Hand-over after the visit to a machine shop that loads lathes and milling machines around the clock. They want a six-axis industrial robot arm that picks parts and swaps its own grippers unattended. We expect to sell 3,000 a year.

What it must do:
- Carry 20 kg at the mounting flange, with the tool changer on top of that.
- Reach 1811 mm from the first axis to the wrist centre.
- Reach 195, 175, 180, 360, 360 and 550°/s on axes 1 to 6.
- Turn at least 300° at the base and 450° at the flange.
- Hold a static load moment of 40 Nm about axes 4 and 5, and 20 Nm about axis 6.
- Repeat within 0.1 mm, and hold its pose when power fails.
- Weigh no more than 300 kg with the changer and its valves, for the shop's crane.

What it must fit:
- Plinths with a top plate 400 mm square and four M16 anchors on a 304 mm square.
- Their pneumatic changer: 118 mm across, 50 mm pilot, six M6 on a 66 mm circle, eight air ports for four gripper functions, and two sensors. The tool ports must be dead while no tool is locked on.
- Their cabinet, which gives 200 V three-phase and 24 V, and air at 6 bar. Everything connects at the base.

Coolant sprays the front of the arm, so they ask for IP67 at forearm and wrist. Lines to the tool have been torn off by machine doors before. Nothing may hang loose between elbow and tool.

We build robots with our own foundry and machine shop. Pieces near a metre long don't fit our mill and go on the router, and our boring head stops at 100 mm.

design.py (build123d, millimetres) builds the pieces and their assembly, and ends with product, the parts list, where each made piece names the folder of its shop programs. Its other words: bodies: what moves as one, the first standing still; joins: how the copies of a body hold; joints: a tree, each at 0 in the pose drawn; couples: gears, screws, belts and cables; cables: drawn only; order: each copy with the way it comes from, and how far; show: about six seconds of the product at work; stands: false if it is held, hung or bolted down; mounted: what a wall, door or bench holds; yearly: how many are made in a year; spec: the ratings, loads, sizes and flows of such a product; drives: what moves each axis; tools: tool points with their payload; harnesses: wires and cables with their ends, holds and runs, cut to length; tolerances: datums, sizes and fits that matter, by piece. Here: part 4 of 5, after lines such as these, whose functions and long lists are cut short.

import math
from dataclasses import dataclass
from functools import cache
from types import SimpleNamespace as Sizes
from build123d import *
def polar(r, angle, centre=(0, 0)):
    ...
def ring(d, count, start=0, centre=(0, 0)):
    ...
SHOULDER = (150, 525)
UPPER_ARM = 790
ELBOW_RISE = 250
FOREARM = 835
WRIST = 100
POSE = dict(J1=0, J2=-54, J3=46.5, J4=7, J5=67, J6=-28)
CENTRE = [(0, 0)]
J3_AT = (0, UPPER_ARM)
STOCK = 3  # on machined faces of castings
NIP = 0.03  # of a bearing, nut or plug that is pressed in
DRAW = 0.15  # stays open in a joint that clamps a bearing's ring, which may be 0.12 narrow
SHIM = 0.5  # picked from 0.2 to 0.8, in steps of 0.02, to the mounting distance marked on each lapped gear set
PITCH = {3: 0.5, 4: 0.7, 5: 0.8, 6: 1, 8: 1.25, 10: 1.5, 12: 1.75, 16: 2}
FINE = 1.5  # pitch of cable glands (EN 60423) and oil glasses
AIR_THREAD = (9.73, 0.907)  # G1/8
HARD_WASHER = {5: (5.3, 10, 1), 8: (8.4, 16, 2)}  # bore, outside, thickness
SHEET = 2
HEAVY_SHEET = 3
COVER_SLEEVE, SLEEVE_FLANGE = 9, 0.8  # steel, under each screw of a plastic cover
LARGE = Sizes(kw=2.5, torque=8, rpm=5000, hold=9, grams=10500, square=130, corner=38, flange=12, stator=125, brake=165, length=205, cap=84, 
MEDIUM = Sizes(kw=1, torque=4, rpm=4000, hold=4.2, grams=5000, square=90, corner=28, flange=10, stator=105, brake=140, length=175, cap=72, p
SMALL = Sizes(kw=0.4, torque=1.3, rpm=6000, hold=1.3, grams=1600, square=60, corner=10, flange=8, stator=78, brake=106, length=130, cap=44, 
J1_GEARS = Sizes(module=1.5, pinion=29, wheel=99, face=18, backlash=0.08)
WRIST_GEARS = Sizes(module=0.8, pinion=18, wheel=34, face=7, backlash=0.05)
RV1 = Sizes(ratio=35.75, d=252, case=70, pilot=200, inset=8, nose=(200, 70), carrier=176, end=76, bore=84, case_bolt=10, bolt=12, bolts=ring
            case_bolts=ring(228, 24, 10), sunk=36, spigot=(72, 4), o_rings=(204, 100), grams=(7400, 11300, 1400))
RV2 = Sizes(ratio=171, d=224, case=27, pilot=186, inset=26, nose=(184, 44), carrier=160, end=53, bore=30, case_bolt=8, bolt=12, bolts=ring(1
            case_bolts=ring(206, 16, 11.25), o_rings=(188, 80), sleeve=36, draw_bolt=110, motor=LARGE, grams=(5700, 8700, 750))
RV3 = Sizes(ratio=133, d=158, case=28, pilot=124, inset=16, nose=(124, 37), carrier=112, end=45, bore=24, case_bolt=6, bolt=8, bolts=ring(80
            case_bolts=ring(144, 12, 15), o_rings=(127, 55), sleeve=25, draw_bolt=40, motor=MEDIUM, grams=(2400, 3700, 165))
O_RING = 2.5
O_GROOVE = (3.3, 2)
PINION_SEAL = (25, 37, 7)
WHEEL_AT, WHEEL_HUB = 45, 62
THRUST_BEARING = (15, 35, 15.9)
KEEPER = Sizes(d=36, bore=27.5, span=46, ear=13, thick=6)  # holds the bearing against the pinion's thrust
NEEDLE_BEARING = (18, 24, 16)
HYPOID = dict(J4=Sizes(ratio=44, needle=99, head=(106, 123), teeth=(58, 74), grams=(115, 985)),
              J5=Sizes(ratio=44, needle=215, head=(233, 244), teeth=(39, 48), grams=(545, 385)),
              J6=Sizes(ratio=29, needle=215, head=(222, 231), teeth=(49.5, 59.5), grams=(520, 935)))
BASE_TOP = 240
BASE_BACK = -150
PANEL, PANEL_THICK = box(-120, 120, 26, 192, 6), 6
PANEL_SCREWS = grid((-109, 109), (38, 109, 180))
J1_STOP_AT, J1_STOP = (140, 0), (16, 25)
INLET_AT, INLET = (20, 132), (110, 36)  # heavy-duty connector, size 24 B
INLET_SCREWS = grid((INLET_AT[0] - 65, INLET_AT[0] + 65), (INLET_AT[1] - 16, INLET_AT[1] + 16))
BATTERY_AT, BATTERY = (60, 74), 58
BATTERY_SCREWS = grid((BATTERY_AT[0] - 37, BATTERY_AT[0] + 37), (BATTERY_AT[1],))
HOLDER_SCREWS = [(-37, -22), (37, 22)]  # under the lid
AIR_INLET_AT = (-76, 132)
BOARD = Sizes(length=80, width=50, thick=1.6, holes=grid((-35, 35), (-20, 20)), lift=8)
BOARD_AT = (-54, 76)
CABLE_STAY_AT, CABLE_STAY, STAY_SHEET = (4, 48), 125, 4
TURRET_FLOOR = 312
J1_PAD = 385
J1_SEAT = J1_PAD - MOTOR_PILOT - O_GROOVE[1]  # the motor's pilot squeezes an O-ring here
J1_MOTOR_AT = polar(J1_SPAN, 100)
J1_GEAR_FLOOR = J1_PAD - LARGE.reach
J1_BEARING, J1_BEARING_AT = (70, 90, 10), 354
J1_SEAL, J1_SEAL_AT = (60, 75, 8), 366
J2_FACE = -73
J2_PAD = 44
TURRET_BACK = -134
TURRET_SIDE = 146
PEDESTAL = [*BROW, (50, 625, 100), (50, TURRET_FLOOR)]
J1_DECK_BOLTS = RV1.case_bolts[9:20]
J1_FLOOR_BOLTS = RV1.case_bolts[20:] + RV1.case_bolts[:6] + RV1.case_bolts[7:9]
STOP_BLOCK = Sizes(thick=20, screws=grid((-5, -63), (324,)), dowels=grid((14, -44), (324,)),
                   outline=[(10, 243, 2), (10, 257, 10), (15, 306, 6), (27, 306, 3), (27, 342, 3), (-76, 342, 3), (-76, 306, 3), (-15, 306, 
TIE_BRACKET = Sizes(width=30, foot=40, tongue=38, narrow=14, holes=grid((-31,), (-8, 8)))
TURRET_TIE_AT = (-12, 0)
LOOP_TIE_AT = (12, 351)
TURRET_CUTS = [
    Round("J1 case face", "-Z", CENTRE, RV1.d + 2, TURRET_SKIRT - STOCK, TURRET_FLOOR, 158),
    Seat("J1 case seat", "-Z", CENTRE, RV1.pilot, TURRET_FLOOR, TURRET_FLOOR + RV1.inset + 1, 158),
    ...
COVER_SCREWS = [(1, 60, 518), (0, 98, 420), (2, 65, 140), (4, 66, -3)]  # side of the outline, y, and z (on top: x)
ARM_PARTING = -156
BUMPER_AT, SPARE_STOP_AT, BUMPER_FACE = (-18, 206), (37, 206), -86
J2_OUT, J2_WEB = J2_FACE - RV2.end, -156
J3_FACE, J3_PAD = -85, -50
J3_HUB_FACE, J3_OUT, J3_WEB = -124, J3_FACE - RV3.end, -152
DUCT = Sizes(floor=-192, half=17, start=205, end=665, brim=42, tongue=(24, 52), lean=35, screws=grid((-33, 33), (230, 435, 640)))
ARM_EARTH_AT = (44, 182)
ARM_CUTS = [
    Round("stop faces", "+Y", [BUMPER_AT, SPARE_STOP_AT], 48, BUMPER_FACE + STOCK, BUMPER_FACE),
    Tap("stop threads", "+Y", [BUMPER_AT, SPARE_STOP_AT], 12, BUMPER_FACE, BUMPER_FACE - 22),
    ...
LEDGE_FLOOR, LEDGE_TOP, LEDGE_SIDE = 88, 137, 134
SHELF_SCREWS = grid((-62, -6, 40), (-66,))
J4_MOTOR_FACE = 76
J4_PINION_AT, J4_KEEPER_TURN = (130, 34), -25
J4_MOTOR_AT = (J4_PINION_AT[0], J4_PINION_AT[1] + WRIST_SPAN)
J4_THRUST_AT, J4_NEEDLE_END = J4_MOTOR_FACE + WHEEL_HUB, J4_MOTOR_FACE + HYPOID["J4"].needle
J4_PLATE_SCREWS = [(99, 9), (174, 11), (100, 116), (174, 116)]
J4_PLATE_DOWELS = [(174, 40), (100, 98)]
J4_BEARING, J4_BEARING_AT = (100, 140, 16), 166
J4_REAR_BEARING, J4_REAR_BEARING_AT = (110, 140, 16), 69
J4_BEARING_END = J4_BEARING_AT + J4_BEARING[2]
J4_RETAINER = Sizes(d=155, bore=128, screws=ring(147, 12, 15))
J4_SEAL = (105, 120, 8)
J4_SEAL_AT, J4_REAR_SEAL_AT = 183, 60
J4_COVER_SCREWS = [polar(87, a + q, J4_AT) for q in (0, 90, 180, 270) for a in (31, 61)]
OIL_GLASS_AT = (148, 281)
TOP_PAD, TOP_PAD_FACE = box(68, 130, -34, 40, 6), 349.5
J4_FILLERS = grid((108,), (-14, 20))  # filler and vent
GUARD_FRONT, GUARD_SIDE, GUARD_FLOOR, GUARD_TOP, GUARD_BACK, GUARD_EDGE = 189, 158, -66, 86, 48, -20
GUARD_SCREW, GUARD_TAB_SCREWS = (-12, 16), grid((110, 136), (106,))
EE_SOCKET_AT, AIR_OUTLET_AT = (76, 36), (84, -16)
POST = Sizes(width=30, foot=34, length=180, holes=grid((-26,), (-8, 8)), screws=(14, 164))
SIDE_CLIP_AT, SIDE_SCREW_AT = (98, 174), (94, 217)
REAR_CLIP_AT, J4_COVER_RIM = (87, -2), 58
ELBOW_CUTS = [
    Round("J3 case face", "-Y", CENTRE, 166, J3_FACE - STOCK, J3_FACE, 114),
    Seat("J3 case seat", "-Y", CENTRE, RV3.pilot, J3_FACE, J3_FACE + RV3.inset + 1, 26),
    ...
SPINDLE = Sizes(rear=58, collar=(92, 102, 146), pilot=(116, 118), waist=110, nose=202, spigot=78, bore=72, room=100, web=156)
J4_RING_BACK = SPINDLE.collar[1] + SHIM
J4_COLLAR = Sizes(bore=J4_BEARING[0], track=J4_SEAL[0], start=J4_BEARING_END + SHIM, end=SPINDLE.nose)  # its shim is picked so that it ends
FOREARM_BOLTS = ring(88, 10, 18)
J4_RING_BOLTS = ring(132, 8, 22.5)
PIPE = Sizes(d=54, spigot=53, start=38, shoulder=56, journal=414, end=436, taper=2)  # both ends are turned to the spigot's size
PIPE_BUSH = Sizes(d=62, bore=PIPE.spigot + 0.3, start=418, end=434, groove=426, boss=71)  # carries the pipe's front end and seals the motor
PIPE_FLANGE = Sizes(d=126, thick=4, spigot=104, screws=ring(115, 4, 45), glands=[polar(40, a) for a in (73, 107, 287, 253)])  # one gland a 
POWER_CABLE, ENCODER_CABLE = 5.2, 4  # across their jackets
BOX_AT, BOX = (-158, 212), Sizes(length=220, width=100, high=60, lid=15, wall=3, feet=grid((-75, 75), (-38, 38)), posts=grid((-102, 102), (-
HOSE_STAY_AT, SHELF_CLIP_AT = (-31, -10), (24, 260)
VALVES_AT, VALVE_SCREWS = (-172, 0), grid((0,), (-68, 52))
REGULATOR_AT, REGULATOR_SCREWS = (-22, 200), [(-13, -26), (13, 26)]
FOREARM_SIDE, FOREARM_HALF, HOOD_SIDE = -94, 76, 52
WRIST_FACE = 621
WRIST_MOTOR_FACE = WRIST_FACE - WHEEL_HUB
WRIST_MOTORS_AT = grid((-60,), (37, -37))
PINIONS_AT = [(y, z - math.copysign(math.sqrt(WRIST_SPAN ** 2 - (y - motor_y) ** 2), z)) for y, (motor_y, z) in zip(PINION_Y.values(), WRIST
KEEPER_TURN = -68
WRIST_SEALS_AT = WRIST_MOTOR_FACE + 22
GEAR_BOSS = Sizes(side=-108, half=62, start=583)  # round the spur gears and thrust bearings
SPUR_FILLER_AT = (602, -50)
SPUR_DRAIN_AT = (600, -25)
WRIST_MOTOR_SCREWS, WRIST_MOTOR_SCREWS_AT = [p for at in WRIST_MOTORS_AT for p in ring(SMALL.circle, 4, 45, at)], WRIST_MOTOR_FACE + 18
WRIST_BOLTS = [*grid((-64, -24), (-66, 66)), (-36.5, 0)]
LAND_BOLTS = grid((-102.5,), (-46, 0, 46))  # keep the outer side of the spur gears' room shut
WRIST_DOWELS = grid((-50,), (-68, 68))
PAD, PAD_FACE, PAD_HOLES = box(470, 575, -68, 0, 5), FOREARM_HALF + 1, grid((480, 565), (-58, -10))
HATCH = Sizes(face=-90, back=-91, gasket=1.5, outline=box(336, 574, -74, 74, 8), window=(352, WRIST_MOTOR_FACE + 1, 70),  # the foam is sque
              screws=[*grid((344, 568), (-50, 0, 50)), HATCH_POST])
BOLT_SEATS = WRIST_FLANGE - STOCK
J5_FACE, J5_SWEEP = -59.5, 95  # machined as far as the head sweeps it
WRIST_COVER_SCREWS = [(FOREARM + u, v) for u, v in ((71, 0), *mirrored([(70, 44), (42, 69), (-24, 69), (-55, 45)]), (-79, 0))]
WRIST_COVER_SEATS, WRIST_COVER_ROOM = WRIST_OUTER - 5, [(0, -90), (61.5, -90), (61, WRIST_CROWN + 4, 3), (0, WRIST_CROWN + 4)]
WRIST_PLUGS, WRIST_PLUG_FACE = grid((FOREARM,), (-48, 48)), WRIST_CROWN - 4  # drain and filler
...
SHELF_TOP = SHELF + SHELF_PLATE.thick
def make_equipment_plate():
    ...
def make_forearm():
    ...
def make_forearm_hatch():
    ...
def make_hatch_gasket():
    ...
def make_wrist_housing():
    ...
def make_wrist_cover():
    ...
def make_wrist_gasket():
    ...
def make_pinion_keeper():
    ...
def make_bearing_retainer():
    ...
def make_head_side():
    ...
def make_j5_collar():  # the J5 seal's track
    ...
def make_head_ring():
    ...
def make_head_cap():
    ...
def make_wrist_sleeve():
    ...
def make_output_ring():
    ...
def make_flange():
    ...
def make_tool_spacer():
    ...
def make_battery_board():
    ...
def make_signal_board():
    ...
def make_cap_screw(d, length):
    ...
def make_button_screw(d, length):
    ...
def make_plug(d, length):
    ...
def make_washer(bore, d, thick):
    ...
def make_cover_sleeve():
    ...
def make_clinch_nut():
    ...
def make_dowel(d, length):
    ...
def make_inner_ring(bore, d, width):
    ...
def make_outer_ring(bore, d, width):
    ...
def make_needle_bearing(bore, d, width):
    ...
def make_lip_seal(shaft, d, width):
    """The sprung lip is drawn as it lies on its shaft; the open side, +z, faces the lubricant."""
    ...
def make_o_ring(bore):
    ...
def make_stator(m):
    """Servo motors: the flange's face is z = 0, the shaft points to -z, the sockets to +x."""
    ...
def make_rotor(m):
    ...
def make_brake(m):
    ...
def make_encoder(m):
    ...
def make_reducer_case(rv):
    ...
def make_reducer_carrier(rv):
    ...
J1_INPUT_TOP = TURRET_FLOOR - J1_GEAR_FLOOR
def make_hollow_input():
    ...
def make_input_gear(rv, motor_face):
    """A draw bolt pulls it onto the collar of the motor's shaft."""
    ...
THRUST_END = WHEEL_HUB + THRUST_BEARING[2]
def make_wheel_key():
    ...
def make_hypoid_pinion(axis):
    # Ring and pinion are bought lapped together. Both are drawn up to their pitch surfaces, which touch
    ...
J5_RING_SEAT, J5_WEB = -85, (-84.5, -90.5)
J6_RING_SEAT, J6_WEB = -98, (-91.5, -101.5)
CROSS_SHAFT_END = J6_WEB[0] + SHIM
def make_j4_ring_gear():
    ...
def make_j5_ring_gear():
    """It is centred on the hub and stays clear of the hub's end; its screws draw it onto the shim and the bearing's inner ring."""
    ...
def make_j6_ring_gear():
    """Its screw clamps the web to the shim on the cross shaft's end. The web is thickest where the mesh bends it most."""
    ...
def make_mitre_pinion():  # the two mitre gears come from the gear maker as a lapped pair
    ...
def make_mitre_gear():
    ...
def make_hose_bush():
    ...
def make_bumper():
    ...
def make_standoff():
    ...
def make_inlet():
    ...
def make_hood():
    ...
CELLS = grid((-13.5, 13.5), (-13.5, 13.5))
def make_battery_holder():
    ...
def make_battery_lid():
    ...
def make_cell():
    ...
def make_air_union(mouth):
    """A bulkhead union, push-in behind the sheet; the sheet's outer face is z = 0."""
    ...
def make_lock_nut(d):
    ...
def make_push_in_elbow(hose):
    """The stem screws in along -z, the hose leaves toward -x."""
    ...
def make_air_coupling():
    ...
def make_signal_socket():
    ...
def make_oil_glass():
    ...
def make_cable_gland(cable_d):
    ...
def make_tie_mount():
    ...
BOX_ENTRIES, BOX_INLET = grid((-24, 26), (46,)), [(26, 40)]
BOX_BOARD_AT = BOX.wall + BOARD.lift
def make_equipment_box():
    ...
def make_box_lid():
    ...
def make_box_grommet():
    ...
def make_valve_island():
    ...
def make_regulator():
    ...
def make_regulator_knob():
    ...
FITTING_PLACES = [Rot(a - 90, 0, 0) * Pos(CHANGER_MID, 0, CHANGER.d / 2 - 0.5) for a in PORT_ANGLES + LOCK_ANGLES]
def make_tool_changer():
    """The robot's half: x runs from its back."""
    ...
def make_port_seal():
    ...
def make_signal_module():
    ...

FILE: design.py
# ================================================================ the links' frames, in the pose
BASE = Rot(0, 0, -90)

TURRET = BASE * Rot(0, 0, POSE["J1"])
ARM = TURRET * Pos(spot("Y", SHOULDER, 0)) * Rot(0, POSE["J2"], 0)
ELBOW = ARM * Pos(0, 0, UPPER_ARM) * Rot(0, POSE["J3"], 0)
J4_LINE = ELBOW * Pos(0, 0, ELBOW_RISE)
FORE = J4_LINE * Rot(POSE["J4"], 0, 0)
J5_LINE = FORE * Pos(FOREARM, 0, 0)
HEAD = J5_LINE * Rot(0, POSE["J5"], 0)
FLANGE = HEAD * Pos(WRIST, 0, 0) * Rot(POSE["J6"], 0, 0)
TOOL = FLANGE * Pos(SPACER.length, 0, 0)
FLIP = Rot(180, 0, 0)


def up(height):
    return Pos(0, 0, height)


def on(frame, side, places, level, turn=0):
    return [frame * facing(side, at, level, turn) for at in places]


def aimed(side, at, level, toward, teeth=0):
    """A gear's place with a tooth toward its mate, or, if its teeth are given, a gap."""
    return Plane(spot(side, at, level), spot(side, toward, 0) - spot(side, at, 0), way(side)).location * Rot(0, 0, teeth and 180 / teeth)


REDUCERS = {"J1": (RV1, TURRET * facing("-Z", level=TURRET_FLOOR), BASE * facing("-Z", level=TURRET_FLOOR), "turret", "base"),  # case, carrier, their bodies
            "J2": (RV2, TURRET * facing("-Y", SHOULDER, J2_FACE), ARM * facing("-Y", level=J2_FACE), "turret", "upper arm"),
            "J3": (RV3, ELBOW * facing("-Y", level=J3_FACE), ARM * facing("-Y", J3_AT, J3_FACE), "elbow", "upper arm")}
MOTORS = {"J1": (LARGE, TURRET * facing("+Z", J1_MOTOR_AT, J1_PAD, -90), TURRET * aimed("+Z", J1_MOTOR_AT, J1_PAD, (0, 0)), "turret"),  # case, rotor, body
          "J2": (LARGE, TURRET * facing("+Y", SHOULDER, J2_PAD, 90), TURRET * facing("+Y", SHOULDER, J2_PAD), "turret"),
          "J3": (MEDIUM, ELBOW * facing("+Y", level=J3_PAD, turn=135), ELBOW * facing("+Y", level=J3_PAD), "elbow"),
          "J4": (SMALL, ELBOW * facing("-Z", J4_MOTOR_AT, J4_MOTOR_FACE, 180), ELBOW * aimed("-Z", J4_MOTOR_AT, J4_MOTOR_FACE, J4_PINION_AT), "elbow"),
          **{axis: (SMALL, FORE * facing("-X", at, WRIST_MOTOR_FACE), FORE * aimed("-X", at, WRIST_MOTOR_FACE, mate), "forearm") for axis, at, mate in zip(("J5", "J6"), WRIST_MOTORS_AT, PINIONS_AT)}}
PINIONS = {"J4": ELBOW * aimed("+Z", J4_PINION_AT, J4_MOTOR_FACE - DRAW, J4_MOTOR_AT, WRIST_GEARS.wheel),
           **{axis: FORE * aimed("+X", at, WRIST_MOTOR_FACE - DRAW, mate, WRIST_GEARS.wheel) for axis, at, mate in zip(("J5", "J6"), PINIONS_AT, WRIST_MOTORS_AT)}}
CENTRE_GEAR = TURRET * aimed("+Z", (0, 0), J1_GEAR_FLOOR, J1_MOTOR_AT, J1_GEARS.wheel)
BATTERY_PLACE = BASE * facing("-X", BATTERY_AT, PANEL_FACE)
INLET_PLACE = BASE * facing("-X", INLET_AT, PANEL_FACE)
BATTERY_BOARD = BASE * facing("+X", BOARD_AT, BASE_BACK + BOARD.lift)
AIR_INLET, AIR_OUTLET = BASE * facing("-X", AIR_INLET_AT, PANEL_FACE), ELBOW * facing("+Y", AIR_OUTLET_AT, GUARD_SIDE, 90)
AIR_COUPLING = AIR_OUTLET * facing("-X", (0, 16 + FITTING[10].stem), -FITTING[10].leg)
EE_SOCKET = ELBOW * facing("+Y", EE_SOCKET_AT, GUARD_SIDE)
BOX_PLACE, VALVES, REGULATOR = (ELBOW * Pos(*at, SHELF_TOP) for at in (BOX_AT, VALVES_AT, REGULATOR_AT))
STAY_PLACE = BASE * facing("+X", CABLE_STAY_AT, BASE_BACK, -90)
HOSE_STAY = ELBOW * facing("+Z", HOSE_STAY_AT, SHELF_TOP, 90)
TWIST_STAY = TURRET * Pos(*TURRET_TIE_AT, J1_PAD)
LOOP_BRACKET = TURRET * facing("-Y", LOOP_TIE_AT, -TURRET_SIDE, 90)

# ================================================================ the list of pieces
YELLOW, GREY, BLACK = "#f5cd00 paint", "#55565a paint", "blackened steel"
ALLOY, GEAR_STEEL, SHEET_STEEL, STRONG_SHEET = "aluminium A356", "case-hardening steel 16MnCr5", "steel DC01", "structural steel S355"
PIECES, SHAPES, COPIES = {}, {}, {}


def piece(name, shape, body, places, **words):
    """Enters copies of a piece; shape is its function, with any arguments."""
    PIECES[name], SHAPES[name] = words, shape if isinstance(shape, tuple) else (shape,)
    COPIES.setdefault(name, []).extend((body, place) for place in (places if isinstance(places, list) else [places]))


def made(name, shape, body, places, material, finish):
    piece(name, shape, body, places, folder=shape.__name__.removeprefix("make_"), material=material, finish=finish)


def bought(name, shape, body, places, what, finish, grams, material="steel", **words):
    piece(name, shape, body, places, bought=what, finish=finish, grams=grams, material=material, **words)


# Black cap screws are class 12.9. All screws go in with thread locker, which also seals those that enter a gear room; it isn't drawn
def screws(name, d, length, body, places, kind="ISO4762", finish=BLACK):
    shape = {"ISO4762": make_cap_screw, "ISO7380": make_button_screw, "ISO4026": make_plug}[kind]
    piece(name, (shape, d, length), body, places, bought=f"{kind} M{d}x{length}", finish=finish)


def threads(d, side, places, top, floor, male=False, pitch=None):
    return [{"male": male, "d": d, "pitch": pitch or PITCH[d], "from": list(spot(side, at, top)), "to": list(spot(side, at, floor))} for at in places]


def end_screw(name, d, length, washer, body, place, kind="ISO4762"):
    """A screw with a wide, hardened washer that bridges a hub's bore and holds the hub."""
    bought(f"{name} washer", (make_washer, d + 0.3, *washer), body, place, f"hardened wide washer M{d}, {washer[0]} x {washer[1]}, 300 HV", BLACK, round(washer[0] ** 2 * washer[1] / 180, 1))
    screws(f"{name} screw", d, length, body, place * up(washer[1]), kind)


def bearing(name, sizes, inner_body, outer_body, place, what):
    words = dict(bought=what) if what.startswith("BEARING") else dict(bought="{}, {} x {} x {}".format(what, *sizes), finish="steel", material="bearing steel")
    piece(f"{name} inner ring", (make_inner_ring, *sizes), inner_body, place, **words)
    piece(f"{name} outer ring", (make_outer_ring, *sizes), outer_body, place, **words)


def o_ring(name, bore, body, place):
    piece(name, (make_o_ring, bore), body, place, bought=f"ORING {bore}x{O_RING}", material="rubber NBR")


def dowels(name, d, length, body, places):
    piece(name, (make_dowel, d, length), body, [place * up(-length / 2) for place in places], bought=f"ISO2338 {d}x{length}")


def clinch_nuts(body, places):
    bought("Clinch nut", make_clinch_nut, body, [place * up(-HEAVY_SHEET) * FLIP for place in places], "knurled clinch nut M6", "zinc steel", 2.5, threads=threads(6, "Z", CENTRE, -2.2, 4.1))


def lip_seal(name, sizes, body, place):
    bought(name, (make_lip_seal, *sizes), body, place, "radial oil seal {} x {} x {}".format(*sizes), "#3a2420 rubber", round((sizes[1] ** 2 - sizes[0] ** 2) * sizes[2] / 900), "rubber NBR")


def bolts_on_washers(name, d, length, body, places):
    """On bare, machined seats. Tightened to 18 kN (M8) and 7 kN (M5), the hardened washers press the aluminium with 130 MPa."""
    bore, outside, thick = HARD_WASHER[d]
    bought(f"{name} washer", (make_washer, bore, outside, thick), body, places, f"hardened washer M{d}, {outside} x {thick}, 300 HV", BLACK, round(outside ** 2 * thick / 220, 1))
    screws(f"{name} bolt", d, length, body, [place * up(thick) for place in places])


def cover_screws(name, body, places):
    """Button heads that tighten onto steel sleeves, not onto the plastic."""
    bought(f"{name} sleeve", make_cover_sleeve, body, places, "flanged spacer sleeve 6.6 x 9 x 3", BLACK, 1.2)
    screws(f"{name} screw", 6, 12, body, [place * up(SLEEVE_FLANGE) for place in places], "ISO7380")


def push_in_elbow(name, hose, body, places):
    d, pitch = FITTING[hose].thread
    bought(name, (make_push_in_elbow, hose), body, places, f"push-in elbow {'M6' if d == 6 else 'G1/8'} for {hose} mm hose", "black plastic", hose ** 2 / 4, "PBT-GF30",
           threads=threads(d, "Z", CENTRE, 0, -5, True, pitch))


def shim(name, bore, d, body, place):
    bought(name, (make_washer, bore + 0.1, d, SHIM), body, place, f"shim ring {bore} x {d} x {SHIM}", "steel", round((d ** 2 - bore ** 2) * SHIM / 160, 1))


# ---- drives
for axis, (rv, case, carrier, case_body, carrier_body) in REDUCERS.items():
    what = f"{'hollow ' * (rv is RV1)}cycloidal reducer with main bearings, {rv.d} mm, {rv.ratio} to 1"
    bought(f"{axis} reducer case", (make_reducer_case, rv), case_body, case, what, "#17171a paint", rv.grams[0],
           threads=threads(rv.case_bolt, "Z", [(u, -v) for u, v in rv.case_bolts], 0, 24) * (rv is RV1))
    bought(f"{axis} reducer carrier", (make_reducer_carrier, rv), carrier_body, carrier, what, "steel", rv.grams[1], threads=threads(rv.bolt, "Z", rv.bolts, rv.end, rv.end - 2 * rv.bolt))
    if rv is RV1:
        bought("J1 reducer input", make_hollow_input, "centre gear", CENTRE_GEAR * up(J1_INPUT_TOP) * FLIP, what, "steel", rv.grams[2], threads=threads(6, "Z", CENTRE_GEAR_SCREWS, J1_INPUT_TOP, -RV1.inset))
    else:
        bought(f"{axis} reducer input", (make_input_gear, rv, J2_FACE - J2_PAD if rv is RV2 else J3_FACE - J3_PAD), f"{axis} rotor", case, what, "steel", rv.grams[2])
        screws(f"{axis} draw bolt", rv.motor.end_screw, rv.draw_bolt, f"{axis} rotor", case * up(rv.case))
    for part, bore, body, place in (("case", rv.o_rings[0], case_body, case * up(O_GROOVE[1] / 2)), ("carrier", rv.o_rings[1], carrier_body, carrier * up(rv.end - O_GROOVE[1] / 2))):
        o_ring(f"{axis} {part} O-ring", bore, body, place)
for axis, (m, case, rotor, body) in MOTORS.items():
    what = f"AC servo motor 200 V {m.kw} kW {m.torque} Nm {m.rpm} rpm with 24 V brake holding {m.hold} Nm and absolute encoder{'' if m.sockets else ', tapped flange'}"
    bought(f"{axis} motor stator", (make_stator, m), body, case, what, "black paint", round(m.grams * 0.58), threads=[] if m.sockets else threads(m.bolt, "Z", ring(m.circle, 4, 45), 0, m.flange))
    bought(f"{axis} motor rotor", (make_rotor, m), f"{axis} rotor", rotor, what, "steel", round(m.grams * 0.22), threads=threads(m.end_screw, "Z", CENTRE, 0.5 - m.reach, 3 * m.end_screw - m.reach))
    bought(f"{axis} motor brake", (make_brake, m), body, case, what, "black paint", round(m.grams * 0.17))
    bought(f"{axis} motor encoder", (make_encoder, m), body, case, what, "#c0181e plastic", round(m.grams * 0.03), "PBT-GF30")
for axis, shaft in PINIONS.items():
    body, rotor, h = MOTORS[axis][3], MOTORS[axis][2] * up(-PINION_END), HYPOID[axis]
    what = f"hypoid reducer set for {axis}, lapped ring and pinion, {h.ratio} to 1"
    wheel = {"J4": (make_j4_ring_gear, "forearm", FORE), "J5": (make_j5_ring_gear, "head", HEAD), "J6": (make_j6_ring_gear, "cross shaft", HEAD)}[axis]
    bought(f"{axis} ring gear", *wheel, what, "steel", h.grams[1], threads=threads(5, "X", J4_RING_BOLTS, J4_RING_BACK, J4_RING_BACK + 13) * (axis == "J4"))
    bought(f"{axis} hypoid pinion", (make_hypoid_pinion, axis), f"{axis} shaft", shaft, what, "steel", h.grams[0], threads=threads(5, "Z", CENTRE, WHEEL_AT + 0.5, WHEEL_AT + 12))
    shim("Pinion shim", THRUST_BEARING[0], 21, f"{axis} shaft", shaft * up(THRUST_END))
    bearing("Pinion bearing", THRUST_BEARING, f"{axis} shaft", body, shaft * up(WHEEL_HUB), "double-row angular ball bearing 3202")
    bought("Needle bearing", (make_needle_bearing, *NEEDLE_BEARING), body, shaft * up(h.needle + DRAW - NEEDLE_BEARING[2]), "needle bearing HK1816", "steel", 18, "bearing steel")
    keeper = ELBOW * facing("-Z", J4_PINION_AT, J4_THRUST_AT - DRAW, -J4_KEEPER_TURN) if axis == "J4" else FORE * facing("-X", PINIONS_AT[axis == "J6"], WRIST_FACE - DRAW, -KEEPER_TURN)
    made("Pinion keeper", make_pinion_keeper, body, keeper, STRONG_SHEET, "steel")
    screws("Keeper screw", 6, 16, body, on(keeper, "+Z", ring(KEEPER.span, 2), KEEPER.thick))
    bought("Wheel key", make_wheel_key, f"{axis} shaft", shaft, "parallel key DIN 6885 B 5 x 5 x 14", "steel", 2.7)
    made("Wrist wheel", make_wrist_wheel, f"{axis} shaft", shaft * up(WHEEL_AT), GEAR_STEEL, "steel")
    end_screw("Wheel", 5, 12, (18, 2.5), f"{axis} shaft", shaft * up(WHEEL_AT) * FLIP)
    made("Wrist pinion", make_wrist_pinion, f"{axis} rotor", rotor, GEAR_STEEL, "steel")
    screws("Pinion screw", SMALL.end_screw, 35, f"{axis} rotor", rotor * FLIP, "ISO7380")
    lip_seal("Pinion seal", PINION_SEAL, body, ELBOW * facing("+Z", J4_MOTOR_AT, LEDGE_FLOOR - PINION_SEAL[2]) if axis == "J4" else FORE * facing("+X", WRIST_MOTORS_AT[axis == "J6"], WRIST_SEALS_AT))

# ---- base
made("Base", make_base, "base", BASE, "cast iron", GREY)
made("Cable tube", make_cable_tube, "base", BASE, "steel C45", "steel")
made("Connector panel", make_connector_panel, "base", BASE, "mild steel S235", GREY)
made("Battery board", make_battery_board, "base", BATTERY_BOARD, "FR4", "green")
screws("J1 carrier bolt", 12, 45, "base", on(BASE, "-Z", RV1.bolts, 210))
screws("J1 stop screw", *J1_STOP, "base", on(BASE, "+Z", [J1_STOP_AT], BASE_TOP))
screws("Panel screw", 6, 16, "base", on(BASE, "-X", PANEL_SCREWS, PANEL_FACE))
bought("Robot connector", make_inlet, "base", INLET_PLACE, INLET_NAME := "modular heavy-duty connector 24 B, 500 V, 64 crimp contacts (40 A for J1 and J2, else 16 A) and 2 earth screws, with hood", "#8d9093 paint", 320, "aluminium")
bought("Connector hood", make_hood, "base", INLET_PLACE, INLET_NAME, "#8d9093 paint", 420, "aluminium")
screws("Connector screw", 4, 10, "base", on(BASE, "-X", INLET_SCREWS, PANEL_FACE - 4))
bought("Battery holder", make_battery_holder, "base", BATTERY_PLACE, "panel battery holder, 4 C cells", "black plastic", 70, "ABS")
bought("Battery lid", make_battery_lid, "base", BATTERY_PLACE, "lid with contacts for the battery holder", "black plastic", 30, "ABS")
bought("Backup cell", make_cell, "base", on(BATTERY_PLACE, "+Z", CELLS, -47), "alkaline cell LR14 1.5 V", "steel", 68)
screws("Battery screw", 4, 14, "base", on(BASE, "-X", BATTERY_SCREWS, PANEL_FACE - 9))
screws("Holder screw", 4, 8, "base", on(BATTERY_PLACE, "+Z", HOLDER_SCREWS, 3), "ISO7380")
made("Cable stay", make_cable_stay, "base", STAY_PLACE, STRONG_SHEET, "zinc steel")
screws("Cable stay screw", 5, 10, "base", on(STAY_PLACE, "+Z", TIE_BRACKET.holes, STAY_SHEET))
screws("Earth screw", 5, 6, "base", on(BASE, "+X", [EARTH_AT], BASE_BACK + 1), finish="zinc steel")
bought("Standoff", make_standoff, "base", on(BATTERY_BOARD, "+Z", BOARD.holes, -BOARD.lift), "hexagon standoff M3 x 8, male and female", "brass", 1.5, "brass",
       threads=threads(3, "Z", CENTRE, 0, -6, True) + threads(3, "Z", CENTRE, BOARD.lift, 2))
screws("Battery board screw", 3, 6, "base", on(BATTERY_BOARD, "+Z", BOARD.holes, BOARD.thick))
UNION_THREAD = threads(14, "Z", CENTRE, 0, -15, True, 1)
bought("Air union", (make_air_union, 6), "base", AIR_INLET, "bulkhead push-in union M14 x 1 for 6 mm hose", "brass", 30, "brass", threads=UNION_THREAD)
bought("Air outlet", (make_air_union, AIR_THREAD[0]), "elbow", AIR_OUTLET, "bulkhead union M14 x 1, push-in for 6 mm hose to G1/8 female", "brass", 28, "brass",
       threads=UNION_THREAD + threads(AIR_THREAD[0], "Z", CENTRE, 16, 9, pitch=AIR_THREAD[1]))
for body, place, sheet in (("base", AIR_INLET, PANEL_THICK), ("elbow", AIR_OUTLET, SHEET)):
    bought("Union nut", (make_lock_nut, 14), body, place * up(-sheet) * FLIP, "lock nut M14 x 1", "brass", 4, "brass", threads=threads(14, "Z", CENTRE, 0, 4, pitch=1))

# ---- turret
made("Turret", make_turret, "turret", TURRET, "ductile iron", YELLOW)
made("Centre gear", make_centre_gear, "centre gear", CENTRE_GEAR, GEAR_STEEL, "steel")
screws("Centre gear screw", 6, 18, "centre gear", on(CENTRE_GEAR, "+Z", CENTRE_GEAR_SCREWS, 10))
bearing("Centre bearing", J1_BEARING, "centre gear", "turret", TURRET * up(J1_BEARING_AT), "ball bearing 6814")
lip_seal("J1 oil seal", J1_SEAL, "turret", TURRET * up(J1_SEAL_AT + J1_SEAL[2]) * FLIP)
screws("J1 case bolt", 10, 40, "turret", on(TURRET, "+Z", J1_DECK_BOLTS, 333))
screws("J1 lower case bolt", 8, 50, "turret", on(TURRET, "-Z", J1_FLOOR_BOLTS, TURRET_FLOOR - RV1.sunk))
made("J1 pinion", make_j1_pinion, "J1 rotor", MOTORS["J1"][2] * up(-LARGE.reach), GEAR_STEEL, "steel")
end_screw("J1 pinion", 8, 20, (30, 2.5), "J1 rotor", MOTORS["J1"][2] * up(-LARGE.reach) * FLIP, "ISO7380")
screws("J1 motor screw", 8, 22, "turret", on(MOTORS["J1"][1], "+Z", ring(LARGE.circle, 4, 45), LARGE.flange))
screws("J2 motor screw", 8, 25, "turret", on(MOTORS["J2"][1], "+Z", ring(LARGE.circle, 4, 45), LARGE.flange))
made("Stop block", make_stop_block, "turret", TURRET, STRONG_SHEET, YELLOW)
screws("Stop block screw", 12, 35, "turret", on(TURRET, "-X", STOP_BLOCK.screws, TURRET_BACK - STOP_BLOCK.thick))
bought("Stop block dowel", (make_dowel, 12, 24), "turret", on(TURRET, "-X", STOP_BLOCK.dowels, TURRET_BACK + 12), "hardened dowel pin ISO 8734 12 m6 x 24", "steel", 21, "bearing steel")
screws("Turret grease plug", 10, 10, "turret", on(TURRET, "+Y", [J1_PLUG_AT], TURRET_SIDE) + on(TURRET, "+Z", [J1_OUTLET_AT], J1_PAD) + on(TURRET, "-X", [J2_OUTLET_AT], PEDESTAL[-1][0]), "ISO4026")
o_ring("J1 motor O-ring", 104, "turret", TURRET * Pos(*J1_MOTOR_AT, J1_SEAT + O_GROOVE[1] / 2))
screws("J2 case bolt", 8, 40, "turret", on(REDUCERS["J2"][1], "+Z", RV2.case_bolts, RV2.case))
lip_seal("J2 oil seal", (RV2.sleeve, 52, 7), "turret", TURRET * facing("-Y", SHOULDER, 30))
made("Shoulder cover", make_shoulder_cover, "turret", TURRET, "ABS", "#f5cd00 plastic")
cover_screws("Shoulder cover", "turret", [TURRET * cover_screw(*place) for place in COVER_SCREWS])
made("Cover stay", make_cover_stay, "turret", TURRET, SHEET_STEEL, YELLOW)
clinch_nuts("turret", [TURRET * STAY_THREAD])
screws("Stay screw", 6, 12, "turret", on(TURRET, "+Y", STAY_SCREWS, J2_PAD + HEAVY_SHEET))
made("Cable stay", make_cable_stay, "turret", TWIST_STAY, STRONG_SHEET, "zinc steel")
screws("Twist stay screw", 5, 12, "turret", on(TWIST_STAY, "+Z", TIE_BRACKET.holes, STAY_SHEET))
made("Tie bracket", make_tie_bracket, "turret", LOOP_BRACKET, STRONG_SHEET, "zinc steel")
screws("Tie bracket screw", 5, 12, "turret", on(LOOP_BRACKET, "+Z", TIE_BRACKET.holes, HEAVY_SHEET))

# ---- upper arm
made("Upper arm", make_upper_arm, "upper arm", ARM, "ductile iron", YELLOW)
screws("J2 carrier bolt", 12, 50, "upper arm", on(ARM, "-Y", RV2.bolts, J2_WEB))
screws("J3 carrier bolt", 8, 35, "upper arm", on(ARM, "-Y", J3_BOLTS, J3_WEB))
screws("Arm grease plug", 8, 10, "upper arm", on(ARM, "-Y", CENTRE, J2_WEB - STOCK) + on(ARM, "-Y", [J3_AT], ARM_PARTING - 1), "ISO4026")
bought("Bumper", make_bumper, "upper arm", ARM * facing("+Y", BUMPER_AT, BUMPER_FACE), "rubber buffer 45 x 27 on a steel sleeve", "black rubber", 120)
screws("Bumper screw", 12, 30, "upper arm", on(ARM, "+Y", [BUMPER_AT], BUMPER_FACE + 13))
made("Arm cover", make_arm_cover, "upper arm", ARM, STRONG_SHEET, YELLOW)
screws("Arm cover screw", 6, 10, "upper arm", on(ARM, "-Y", DUCT.screws, DUCT_FACE - HEAVY_SHEET), "ISO7380")
screws("Arm earth screw", 6, 8, "upper arm", on(ARM, "-Y", [ARM_EARTH_AT], DUCT_FACE - 1), "ISO7380", "zinc steel")

# ---- elbow
made("Elbow housing", make_elbow_housing, "elbow", ELBOW, ALLOY, YELLOW)
screws("J3 case bolt", 6, 40, "elbow", on(REDUCERS["J3"][1], "+Z", RV3.case_bolts, RV3.case))
lip_seal("J3 oil seal", (RV3.sleeve, 38, 7), "elbow", ELBOW * facing("-Y", level=-57))
screws("J3 grease plug", 8, 10, "elbow", on(ELBOW, "+Y", [J3_OUTLET_AT], J3_PAD), "ISO4026")
screws("J3 motor screw", 6, 20, "elbow", on(MOTORS["J3"][1], "+Z", ring(MEDIUM.circle, 4, 45), MEDIUM.flange))
bearing("J4 bearing", J4_BEARING, "forearm", "elbow", J4_LINE * facing("+X", level=J4_BEARING_AT), "crossed roller bearing 10016")
bearing("J4 rear bearing", J4_REAR_BEARING, "forearm", "elbow", J4_LINE * facing("+X", level=J4_REAR_BEARING_AT), "ball bearing 6822")
made("J4 retainer", make_j4_retainer, "elbow", J4_LINE * facing("-X", level=J4_BEARING_AT), STRONG_SHEET, "steel")
screws("J4 retainer screw", 3, 10, "elbow", on(J4_LINE, "-X", J4_RETAINER.screws, J4_BEARING_AT - HEAVY_SHEET))
lip_seal("J4 front seal", J4_SEAL, "elbow", J4_LINE * facing("-X", level=J4_SEAL_AT + J4_SEAL[2]))
lip_seal("J4 rear seal", J4_SEAL, "elbow", J4_LINE * facing("+X", level=J4_REAR_SEAL_AT))
made("J4 cover", make_j4_cover, "elbow", J4_LINE, ALLOY, GREY)
screws("J4 cover screw", 5, 18, "elbow", on(ELBOW, "-X", J4_COVER_SCREWS, J4_COVER_RIM))
made("J4 motor plate", make_j4_motor_plate, "elbow", ELBOW, "aluminium 6061-T6", "black anodised aluminium")
screws("J4 motor screw", 5, 14, "elbow", on(ELBOW, "+Z", J4_MOTOR_SCREWS, J4_MOTOR_SCREWS_AT))
dowels("Motor plate dowel", 6, 16, "elbow", on(ELBOW, "-Z", J4_PLATE_DOWELS, LEDGE_FLOOR))
screws("Motor plate screw", 6, 20, "elbow", on(ELBOW, "-Z", J4_PLATE_SCREWS, J4_MOTOR_FACE))
made("Pipe flange", make_pipe_flange, "elbow", J4_LINE, "aluminium 6061-T6", "aluminium")
made("Tool pipe", make_tool_pipe, "elbow", J4_LINE, "aluminium 6061-T6", "aluminium")
screws("Pipe flange screw", 4, 8, "elbow", on(J4_LINE, "-X", PIPE_FLANGE.screws, PIPE_FLANGE_BACK))
for k, (name, cable_d, grip) in enumerate((("Cable gland", POWER_CABLE, "3 to 6.5"), ("Encoder gland", ENCODER_CABLE, "2 to 5"))):
    bought(name, (make_cable_gland, cable_d), "elbow", on(J4_LINE, "-X", PIPE_FLANGE.glands[k::2], PIPE_FLANGE_BACK), f"cable gland M12 x 1.5, IP68, {grip} mm", "black plastic", 3, "PA6",
           threads=threads(12, "Z", CENTRE, 0, -12, True, FINE))
bought("Oil glass", make_oil_glass, "elbow", ELBOW * facing("+Y", OIL_GLASS_AT, 106), "oil sight glass M16 x 1.5", "chrome", 18, "brass", threads=threads(16, "Z", CENTRE, 0, -10, True, FINE))
screws("J4 drain plug", 10, 10, "elbow", on(ELBOW, "+Y", [J4_PLUG_AT], LEDGE_SIDE), "ISO4026")
screws("J4 filler plug", 10, 10, "elbow", on(ELBOW, "+Z", J4_FILLERS, TOP_PAD_FACE), "ISO4026")
bought("Tie mount", make_tie_mount, "elbow", [ELBOW * facing("+Y", SIDE_CLIP_AT, 106), J4_LINE * facing("-X", REAR_CLIP_AT, J4_COVER_RIM, -90)], "screw-on cable tie mount", "black plastic", 2, "PA6")
screws("Tie mount screw", 5, 8, "elbow", [place * up(3) for _, place in COPIES["Tie mount"]])
screws("Blanking screw", 5, 10, "elbow", on(ELBOW, "+Y", [SIDE_SCREW_AT], 106))
made("Cover post", make_cover_post, "elbow", [ELBOW * place for place in POST_PLACES], SHEET_STEEL, "zinc steel")
clinch_nuts("elbow", [ELBOW * post * hole for post in POST_PLACES for hole in POST_THREADS])
screws("Post screw", 5, 12, "elbow", [p for place in POST_PLACES for p in on(ELBOW * place, "+Z", POST.holes, HEAVY_SHEET)])
made("Elbow cover", make_elbow_cover, "elbow", ELBOW, "ABS", "#f5cd00 plastic")
cover_screws("Elbow cover", "elbow", [ELBOW * place for place in ELBOW_COVER_SCREWS])
made("Elbow guard", make_elbow_guard, "elbow", ELBOW, STRONG_SHEET, YELLOW)
screws("Guard screw", 5, 10, "elbow", on(ELBOW, "+X", [GUARD_SCREW], GUARD_FRONT) + on(ELBOW, "+Y", GUARD_TAB_SCREWS, LEDGE_SIDE + SHEET), "ISO7380")
bought("Signal socket", make_signal_socket, "elbow", EE_SOCKET, "round panel socket M20, 12 poles, with dust cap", "#f0ead8 plastic", 25, "PA6", threads=threads(20, "Z", CENTRE, 0, -8, True, 1))
bought("Socket nut", (make_lock_nut, 20), "elbow", EE_SOCKET * up(-SHEET) * FLIP, "lock nut M20 x 1", "brass", 6, "brass", threads=threads(20, "Z", CENTRE, 0, 4, pitch=1))
push_in_elbow("Supply elbow", 10, "elbow", AIR_OUTLET * up(16))
bought("Air coupling", make_air_coupling, "elbow", AIR_COUPLING, "shut-off coupling with push-in stem", "black plastic", 40, "PBT-GF30")

# ---- equipment behind the elbow
made("Equipment plate", make_equipment_plate, "elbow", ELBOW, "aluminium 6061-T6", "aluminium")
screws("Plate screw", 8, 25, "elbow", on(ELBOW, "+Z", SHELF_SCREWS, SHELF_TOP))
bought("Equipment box", make_equipment_box, "elbow", BOX_PLACE, "terminal box 220 x 100 x 75", "#6e2436 paint", 540, "aluminium",
       threads=threads(4, "Z", BOX.posts, BOX.high, BOX.high - 14) + threads(3, "Z", BOARD.holes, BOX_BOARD_AT, BOX.wall))
bought("Box lid", make_box_lid, "elbow", BOX_PLACE, "lid of the terminal box 220 x 100", "#6e2436 paint", 240, "aluminium")
screws("Box screw", 5, 12, "elbow", on(BOX_PLACE, "+Z", BOX.feet, BOX.wall))
screws("Lid screw", 4, 20, "elbow", on(BOX_PLACE, "+Z", BOX.posts, BOX.high + 10), finish="zinc steel")
bought("Box grommet", make_box_grommet, "elbow", on(BOX_PLACE, "-Y", BOX_ENTRIES, -BOX.width / 2) + on(BOX_PLACE, "+X", BOX_INLET, BOX.length / 2), "gripping grommet 14 x 5.5", "black rubber", 1, "rubber EPDM")

made("Signal board", make_signal_board, "elbow", BOX_PLACE * up(BOX_BOARD_AT), "FR4", "green")
screws("Signal board screw", 3, 6, "elbow", on(BOX_PLACE, "+Z", BOARD.holes, BOX_BOARD_AT + BOARD.thick))
made("Cable stay", make_cable_stay, "elbow", HOSE_STAY, STRONG_SHEET, "zinc steel")
bought("Plate tie mount", make_tie_mount, "elbow", ELBOW * facing("+Z", SHELF_CLIP_AT, SHELF_TOP, 90), "screw-on cable tie mount", "black plastic", 2, "PA6")
screws("Plate tie mount screw", 5, 12, "elbow", on(ELBOW, "+Z", [SHELF_CLIP_AT], SHELF_TOP + 3))
screws("Hose stay screw", 5, 14, "elbow", on(HOSE_STAY, "+Z", TIE_BRACKET.holes, STAY_SHEET))
bought("Valve island", make_valve_island, "elbow", VALVES, "valve island 24 V 1 W, two pressure zones: one 5/2 valve on the supply, four behind a normally closed 3/2 shut-off valve",
       "aluminium", 870, "aluminium")
screws("Valve screw", 5, 16, "elbow", on(VALVES, "+Z", VALVE_SCREWS, 6))
bought("Regulator", make_regulator, "elbow", REGULATOR, REGULATOR_NAME := "pressure regulator 0.5 to 8 bar with gauge", "aluminium", 170, "aluminium", threads=threads(8, "X", [(0, 30)], 18, 6))
bought("Regulator knob", make_regulator_knob, "elbow", REGULATOR, REGULATOR_NAME, "#0a86e0 plastic", 25, "acetal (POM)", threads=threads(8, "X", [(0, 30)], 18, 8, True))
screws("Regulator screw", 5, 12, "elbow", on(REGULATOR, "+Z", REGULATOR_SCREWS, 3))

# ---- forearm and wrist
made("J4 spindle", make_j4_spindle, "forearm", FORE, "steel C45", "steel")
shim("J4 collar shim", J4_COLLAR.bore, J4_COLLAR.track - 1, "forearm", FORE * facing("+X", level=J4_BEARING_END))
made("J4 collar", make_j4_collar, "forearm", FORE, "steel C45", "steel")
made("J4 ring shim", make_j4_ring_shim, "forearm", FORE, SHEET_STEEL, "steel")
screws("J4 ring screw", 5, 20, "forearm", on(FORE, "-X", J4_RING_BOLTS, SPINDLE.collar[0]))
made("Forearm", make_forearm, "forearm", FORE, ALLOY, YELLOW)
screws("Forearm bolt", 6, 60, "forearm", on(FORE, "-X", FOREARM_BOLTS, SPINDLE.web))
made("Pipe bush", make_pipe_bush, "forearm", FORE, "acetal (POM)", "white plastic")
o_ring("Pipe O-ring", PIPE.spigot - 0.5, "forearm", FORE * facing("+X", level=PIPE_BUSH.groove))
screws("Wrist motor screw", 5, 25, "forearm", on(FORE, "+X", WRIST_MOTOR_SCREWS, WRIST_MOTOR_SCREWS_AT))
made("Hatch gasket", make_hatch_gasket, "forearm", FORE, "foam", "black rubber")
made("Forearm hatch", make_forearm_hatch, "forearm", FORE, "aluminium 5052-H32", YELLOW)
screws("Hatch screw", 4, 10, "forearm", on(FORE, "-Y", HATCH.screws, HATCH.back - HEAVY_SHEET), "ISO7380")
bought("Pad plug", (make_washer, 0, 8 + NIP, 5), "forearm", on(FORE, "+Z", PAD_HOLES, PAD_FACE - 5) + on(FORE, "-Z", PAD_HOLES, 5 - PAD_FACE), "push-in blanking plug 8 x 5", "black rubber", 0.3, "rubber NBR")
made("Wrist housing", make_wrist_housing, "forearm", FORE, ALLOY, YELLOW)
bolts_on_washers("Wrist", 8, 45, "forearm", on(FORE, "+X", WRIST_BOLTS, BOLT_SEATS))
bolts_on_washers("Land", 5, 35, "forearm", on(FORE, "+X", LAND_BOLTS, BOLT_SEATS))
screws("Forearm oil plug", 10, 10, "forearm", on(FORE, "+Z", [SPUR_FILLER_AT], FOREARM_HALF) + on(FORE, "-Y", [SPUR_DRAIN_AT], GEAR_BOSS.side), "ISO4026")
dowels("Wrist dowel", 6, 16, "forearm", on(FORE, "+X", WRIST_DOWELS, WRIST_FACE))
bearing("J5 bearing", J5_BEARING, "head", "forearm", J5_LINE * facing("-Y", level=J5_BEARING_AT), "preloaded crossed roller bearing 4010")
made("Bearing retainer", make_bearing_retainer, "forearm", J5_LINE * facing("-Y", level=J5_BEARING_END), STRONG_SHEET, "steel")
screws("Retainer screw", 3, 10, "forearm", on(J5_LINE, "-Y", RETAINER.screws, J5_BEARING_END - HEAVY_SHEET))
lip_seal("J5 oil seal", J5_SEAL, "forearm", J5_LINE * facing("-Y", level=J5_FACE))
made("Wrist gasket", make_wrist_gasket, "forearm", FORE, "rubber NBR", "black rubber")
made("Wrist cover", make_wrist_cover, "forearm", FORE, ALLOY, YELLOW)
screws("Wrist cover screw", 4, 14, "forearm", on(FORE, "-Y", WRIST_COVER_SCREWS, WRIST_COVER_SEATS))
screws("Wrist oil plug", 8, 8, "forearm", on(FORE, "-Y", WRIST_PLUGS, WRIST_PLUG_FACE), "ISO4026")

# ---- head, flange and tool
made("Head side", make_head_side, "head", HEAD, "ductile iron", YELLOW)
made("J5 collar", make_j5_collar, "head", HEAD, "steel C45", "steel")
dowels("J5 ring dowel", 5, 12, "head", on(HEAD, "-Y", HUB_DOWELS, HUB_END))
shim("J5 ring shim", J5_BEARING[0], 47, "head", HEAD * facing("-Y", level=J5_BEARING_END))
screws("J5 ring screw", 5, 16, "head", on(HEAD, "-Y", HUB_SCREWS, J5_RING_SEAT))
bearing("Cross bearing", CROSS_BEARING, "cross shaft", "head", HEAD * facing("-Y", level=CROSS_BEARING_AT), "double-row angular ball bearing 3904")
bought("Cross needle bearing", (make_needle_bearing, *CROSS_NEEDLE), "head", HEAD * facing("+Y", level=HUB_END), "needle bearing HK1712", "steel", 12, "bearing steel")
bought("Mitre pinion", make_mitre_pinion, "cross shaft", HEAD, "hardened mitre gear on its splined shaft, module 2.5, 32 teeth", "steel", 430, threads=threads(6, "Y", CENTRE, CROSS_SHAFT_END, CROSS_SHAFT_END + 14))
shim("Mitre shim", CROSS_BEARING[0], 25, "cross shaft", HEAD * facing("+Y", level=CROSS_BEARING_AT))
shim("J6 ring shim", 8, 14, "cross shaft", HEAD * facing("-Y", level=CROSS_SHAFT_END))
screws("Cross shaft screw", 6, 16, "cross shaft", HEAD * facing("-Y", level=J6_RING_SEAT), "ISO7380")
dowels("Ring dowel", 5, 12, "head", on(HEAD, "+X", RING_DOWELS, RING_REAR))
dowels("Cap dowel", 5, 12, "head", on(HEAD, "+Y", CAP_DOWELS, HEAD_SPLIT))
made("Head ring", make_head_ring, "head", HEAD, ALLOY, YELLOW)
screws("Head oil plug", 8, 8, "head", on(HEAD, "+Z", [HEAD_PLUG_AT], HEAD_HALF - 1), "ISO4026")
screws("Ring bolt", 5, 40, "head", on(HEAD, "+X", SIDE_BOLTS, RING_FRONT))
made("Head cap", make_head_cap, "head", HEAD, ALLOY, YELLOW)
screws("Cap bolt", 5, 40, "head", on(HEAD, "+X", CAP_BOLTS, RING_FRONT))
screws("Cap screw", 4, 14, "head", on(HEAD, "+Y", CAP_SCREWS, CAP_FACE - 4))
screws("Rim screw", 4, 16, "head", on(HEAD, "-X", RIM_SCREWS, RIM_SEATS))
made("Wrist sleeve", make_wrist_sleeve, "head", HEAD, "steel C45", BLACK)
lip_seal("J6 inner seal", J6_INNER_SEAL, "flange", FLANGE * facing("-X", level=J6_INNER_SEAL_AT - WRIST))
bearing("J6 bearing", J6_BEARING, "flange", "head", HEAD * facing("+X", level=J6_BEARING_AT), "crossed roller bearing 7013")
made("Output ring", make_output_ring, "head", HEAD, "steel C45", BLACK)
screws("Output ring screw", 3, 25, "head", on(HEAD, "+X", BLACK_RING.screws, BLACK_RING.head))
lip_seal("J6 oil seal", J6_SEAL, "head", HEAD * facing("-X", level=BLACK_RING.front))
made("Flange", make_flange, "flange", FLANGE, "steel C45", BLACK)
bought("Mitre gear", make_mitre_gear, "flange", FLANGE * Pos(-WRIST, 0, 0), "hardened hollow mitre gear, module 2.5, 32 teeth", "steel", 560, threads=threads(4, "X", GEAR_SCREWS, RING_FRONT, RING_FRONT - 11))
dowels("Mitre gear dowel", 4, 10, "flange", on(FLANGE, "-X", GEAR_DOWELS, FLANGE_REAR))
screws("Mitre gear screw", 4, 25, "flange", on(FLANGE, "+X", GEAR_SCREWS, -17))
made("Tool spacer", make_tool_spacer, "flange", FLANGE, "aluminium 6061-T6", "aluminium")
bought("Hose bush", make_hose_bush, "flange", FLANGE, "rubber hose bush 18 x 36.5 x 12 with a bead", "black rubber", 12, "rubber EPDM")
dowels("Flange dowel", 4, 10, "flange", on(FLANGE, "+X", TOOL_DOWEL, 0))
dowels("Changer dowel", 6, 16, "flange", on(TOOL, "+X", CHANGER_DOWEL, 0))
screws("Spacer screw", 4, 18, "flange", on(FLANGE, "+X", TOOL_SCREWS, SPACER.flange), finish="zinc steel")
bought("Tool changer", make_tool_changer, "flange", TOOL, CHANGER_NAME := "pneumatic tool changer, robot half, 8 air ports, with signal module", "#8c8478 paint", 1350, "aluminium",
       threads=[{"male": False, "d": 6, "pitch": 1, "from": list(place.position), "to": list((place * up(-8)).position)} for place in FITTING_PLACES])
bought("Signal module", make_signal_module, "flange", TOOL, CHANGER_NAME, "#8a6a30 plastic", 90, "PBT-GF30")
bought("Port seal", make_port_seal, "flange", on(TOOL, "-X", [polar(CHANGER.ports, a) for a in PORT_ANGLES], CHANGER.thick), "port seal 11 x 5 x 4", "black rubber", 0.4, "rubber NBR")
screws("Changer screw", 6, 35, "flange", on(TOOL, "+X", CHANGER_SCREWS, CHANGER.thick - 6.5), finish="zinc steel")
push_in_elbow("Port elbow", 4, "flange", [TOOL * place for place in FITTING_PLACES[:len(PORT_ANGLES)]])
push_in_elbow("Lock elbow", 6, "flange", [TOOL * place for place in FITTING_PLACES[len(PORT_ANGLES):]])


def placed(name):
    make, *sizes = SHAPES[name]
    shape = make(*sizes)
    return [place * shape for _, place in COPIES[name]]


if __name__ == "__main__":
    assembly = Compound(children=[
        *placed("J1 reducer case"),  # J1 reducer case
        *placed("J1 reducer carrier"),  # J1 reducer carrier
        *placed("J1 reducer input"),  # J1 reducer input
        *placed("J1 case O-ring"),  # J1 case O-ring
        *placed("J1 carrier O-ring"),  # J1 carrier O-ring
        *placed("J2 reducer case"),  # J2 reducer case
        *placed("J2 reducer carrier"),  # J2 reducer carrier
        *placed("J2 reducer input"),  # J2 reducer input
        *placed("J2 draw bolt"),  # J2 draw bolt
        *placed("J2 case O-ring"),  # J2 case O-ring
        *placed("J2 carrier O-ring"),  # J2 carrier O-ring
        *placed("J3 reducer case"),  # J3 reducer case
        *placed("J3 reducer carrier"),  # J3 reducer carrier
        *placed("J3 reducer input"),  # J3 reducer input
        *placed("J3 draw bolt"),  # J3 draw bolt
        *placed("J3 case O-ring"),  # J3 case O-ring
        *placed("J3 carrier O-ring"),  # J3 carrier O-ring
        *placed("J1 motor stator"),  # J1 motor stator
        *placed("J1 motor rotor"),  # J1 motor rotor
        *placed("J1 motor brake"),  # J1 motor brake
        *placed("J1 motor encoder"),  # J1 motor encoder
        *placed("J2 motor stator"),  # J2 motor stator
        *placed("J2 motor rotor"),  # J2 motor rotor
        *placed("J2 motor brake"),  # J2 motor brake
        *placed("J2 motor encoder"),  # J2 motor encoder
        *placed("J3 motor stator"),  # J3 motor stator
        *placed("J3 motor rotor"),  # J3 motor rotor
        *placed("J3 motor brake"),  # J3 motor brake
        *placed("J3 motor encoder"),  # J3 motor encoder
        *placed("J4 motor stator"),  # J4 motor stator
        *placed("J4 motor rotor"),  # J4 motor rotor
        *placed("J4 motor brake"),  # J4 motor brake
        *placed("J4 motor encoder"),  # J4 motor encoder
        *placed("J5 motor stator"),  # J5 motor stator
        *placed("J5 motor rotor"),  # J5 motor rotor
        *placed("J5 motor brake"),  # J5 motor brake
        *placed("J5 motor encoder"),  # J5 motor encoder
        *placed("J6 motor stator"),  # J6 motor stator
        *placed("J6 motor rotor"),  # J6 motor rotor
        *placed("J6 motor brake"),  # J6 motor brake
        *placed("J6 motor encoder"),  # J6 motor encoder
        *placed("J4 ring gear"),  # J4 ring gear
        *placed("J4 hypoid pinion"),  # J4 hypoid pinion
        *placed("Pinion shim"),  # Pinion shim
        *placed("Pinion bearing inner ring"),  # Pinion bearing inner ring
        *placed("Pinion bearing outer ring"),  # Pinion bearing outer ring
        *placed("Needle bearing"),  # Needle bearing
        *placed("Pinion keeper"),  # Pinion keeper
        *placed("Keeper screw"),  # Keeper screw
        *placed("Wheel key"),  # Wheel key
        *placed("Wrist wheel"),  # Wrist wheel
        *placed("Wheel washer"),  # Wheel washer
        *placed("Wheel screw"),  # Wheel screw
        *placed("Wrist pinion"),  # Wrist pinion
        *placed("Pinion screw"),  # Pinion screw
        *placed("Pinion seal"),  # Pinion seal
        *placed("J5 ring gear"),  # J5 ring gear
        *placed("J5 hypoid pinion"),  # J5 hypoid pinion
        *placed("J6 ring gear"),  # J6 ring gear
        *placed("J6 hypoid pinion"),  # J6 hypoid pinion
        *placed("Base"),  # Base
        *placed("Cable tube"),  # Cable tube
        *placed("Connector panel"),  # Connector panel
        *placed("Battery board"),  # Battery board
        *placed("J1 carrier bolt"),  # J1 carrier bolt
        *placed("J1 stop screw"),  # J1 stop screw
        *placed("Panel screw"),  # Panel screw
        *placed("Robot connector"),  # Robot connector
        *placed("Connector hood"),  # Connector hood
        *placed("Connector screw"),  # Connector screw
        *placed("Battery holder"),  # Battery holder
        *placed("Battery lid"),  # Battery lid
        *placed("Backup cell"),  # Backup cell
        *placed("Battery screw"),  # Battery screw
        *placed("Holder screw"),  # Holder screw
        *placed("Cable stay"),  # Cable stay
        *placed("Cable stay screw"),  # Cable stay screw
        *placed("Earth screw"),  # Earth screw
        *placed("Standoff"),  # Standoff
        *placed("Battery board screw"),  # Battery board screw
        *placed("Air union"),  # Air union
        *placed("Air outlet"),  # Air outlet
        *placed("Union nut"),  # Union nut
        *placed("Turret"),  # Turret
        *placed("Centre gear"),  # Centre gear
        *placed("Centre gear screw"),  # Centre gear screw
        *placed("Centre bearing inner ring"),  # Centre bearing inner ring
        *placed("Centre bearing outer ring"),  # Centre bearing outer ring
        *placed("J1 oil seal"),  # J1 oil seal
        *placed("J1 case bolt"),  # J1 case bolt
        *placed("J1 lower case bolt"),  # J1 lower case bolt
        *placed("J1 pinion"),  # J1 pinion
        *placed("J1 pinion washer"),  # J1 pinion washer
        *placed("J1 pinion screw"),  # J1 pinion screw
        *placed("J1 motor screw"),  # J1 motor screw
        *placed("J2 motor screw"),  # J2 motor screw
        *placed("Stop block"),  # Stop block
        *placed("Stop block screw"),  # Stop block screw
        *placed("Stop block dowel"),  # Stop block dowel
        *placed("Turret grease plug"),  # Turret grease plug
        *placed("J1 motor O-ring"),  # J1 motor O-ring
        *placed("J2 case bolt"),  # J2 case bolt
        *placed("J2 oil seal"),  # J2 oil seal
        *placed("Shoulder cover"),  # Shoulder cover
        *placed("Shoulder cover sleeve"),  # Shoulder cover sleeve
        *placed("Shoulder cover screw"),  # Shoulder cover screw
        *placed("Cover stay"),  # Cover stay
        *placed("Clinch nut"),  # Clinch nut
        *placed("Stay screw"),  # Stay screw
        *placed("Twist stay screw"),  # Twist stay screw
        *placed("Tie bracket"),  # Tie bracket
        *placed("Tie bracket screw"),  # Tie bracket screw
        *placed("Upper arm"),  # Upper arm
        *placed("J2 carrier bolt"),  # J2 carrier bolt
        *placed("J3 carrier bolt"),  # J3 carrier bolt
        *placed("Arm grease plug"),  # Arm grease plug
        *placed("Bumper"),  # Bumper
        *placed("Bumper screw"),  # Bumper screw
        *placed("Arm cover"),  # Arm cover
        *placed("Arm cover screw"),  # Arm cover screw
        *placed("Arm earth screw"),  # Arm earth screw
        *placed("Elbow housing"),  # Elbow housing
        *placed("J3 case bolt"),  # J3 case bolt
        *placed("J3 oil seal"),  # J3 oil seal
        *placed("J3 grease plug"),  # J3 grease plug
        *placed("J3 motor screw"),  # J3 motor screw
        *placed("J4 bearing inner ring"),  # J4 bearing inner ring
        *placed("J4 bearing outer ring"),  # J4 bearing outer ring
        *placed("J4 rear bearing inner ring"),  # J4 rear bearing inner ring
        *placed("J4 rear bearing outer ring"),  # J4 rear bearing outer ring
        *placed("J4 retainer"),  # J4 retainer
        *placed("J4 retainer screw"),  # J4 retainer screw
        *placed("J4 front seal"),  # J4 front seal
        *placed("J4 rear seal"),  # J4 rear seal
        *placed("J4 cover"),  # J4 cover
        *placed("J4 cover screw"),  # J4 cover screw
        *placed("J4 motor plate"),  # J4 motor plate
        *placed("J4 motor screw"),  # J4 motor screw
        *placed("Motor plate dowel"),  # Motor plate dowel
        *placed("Motor plate screw"),  # Motor plate screw
        *placed("Pipe flange"),  # Pipe flange
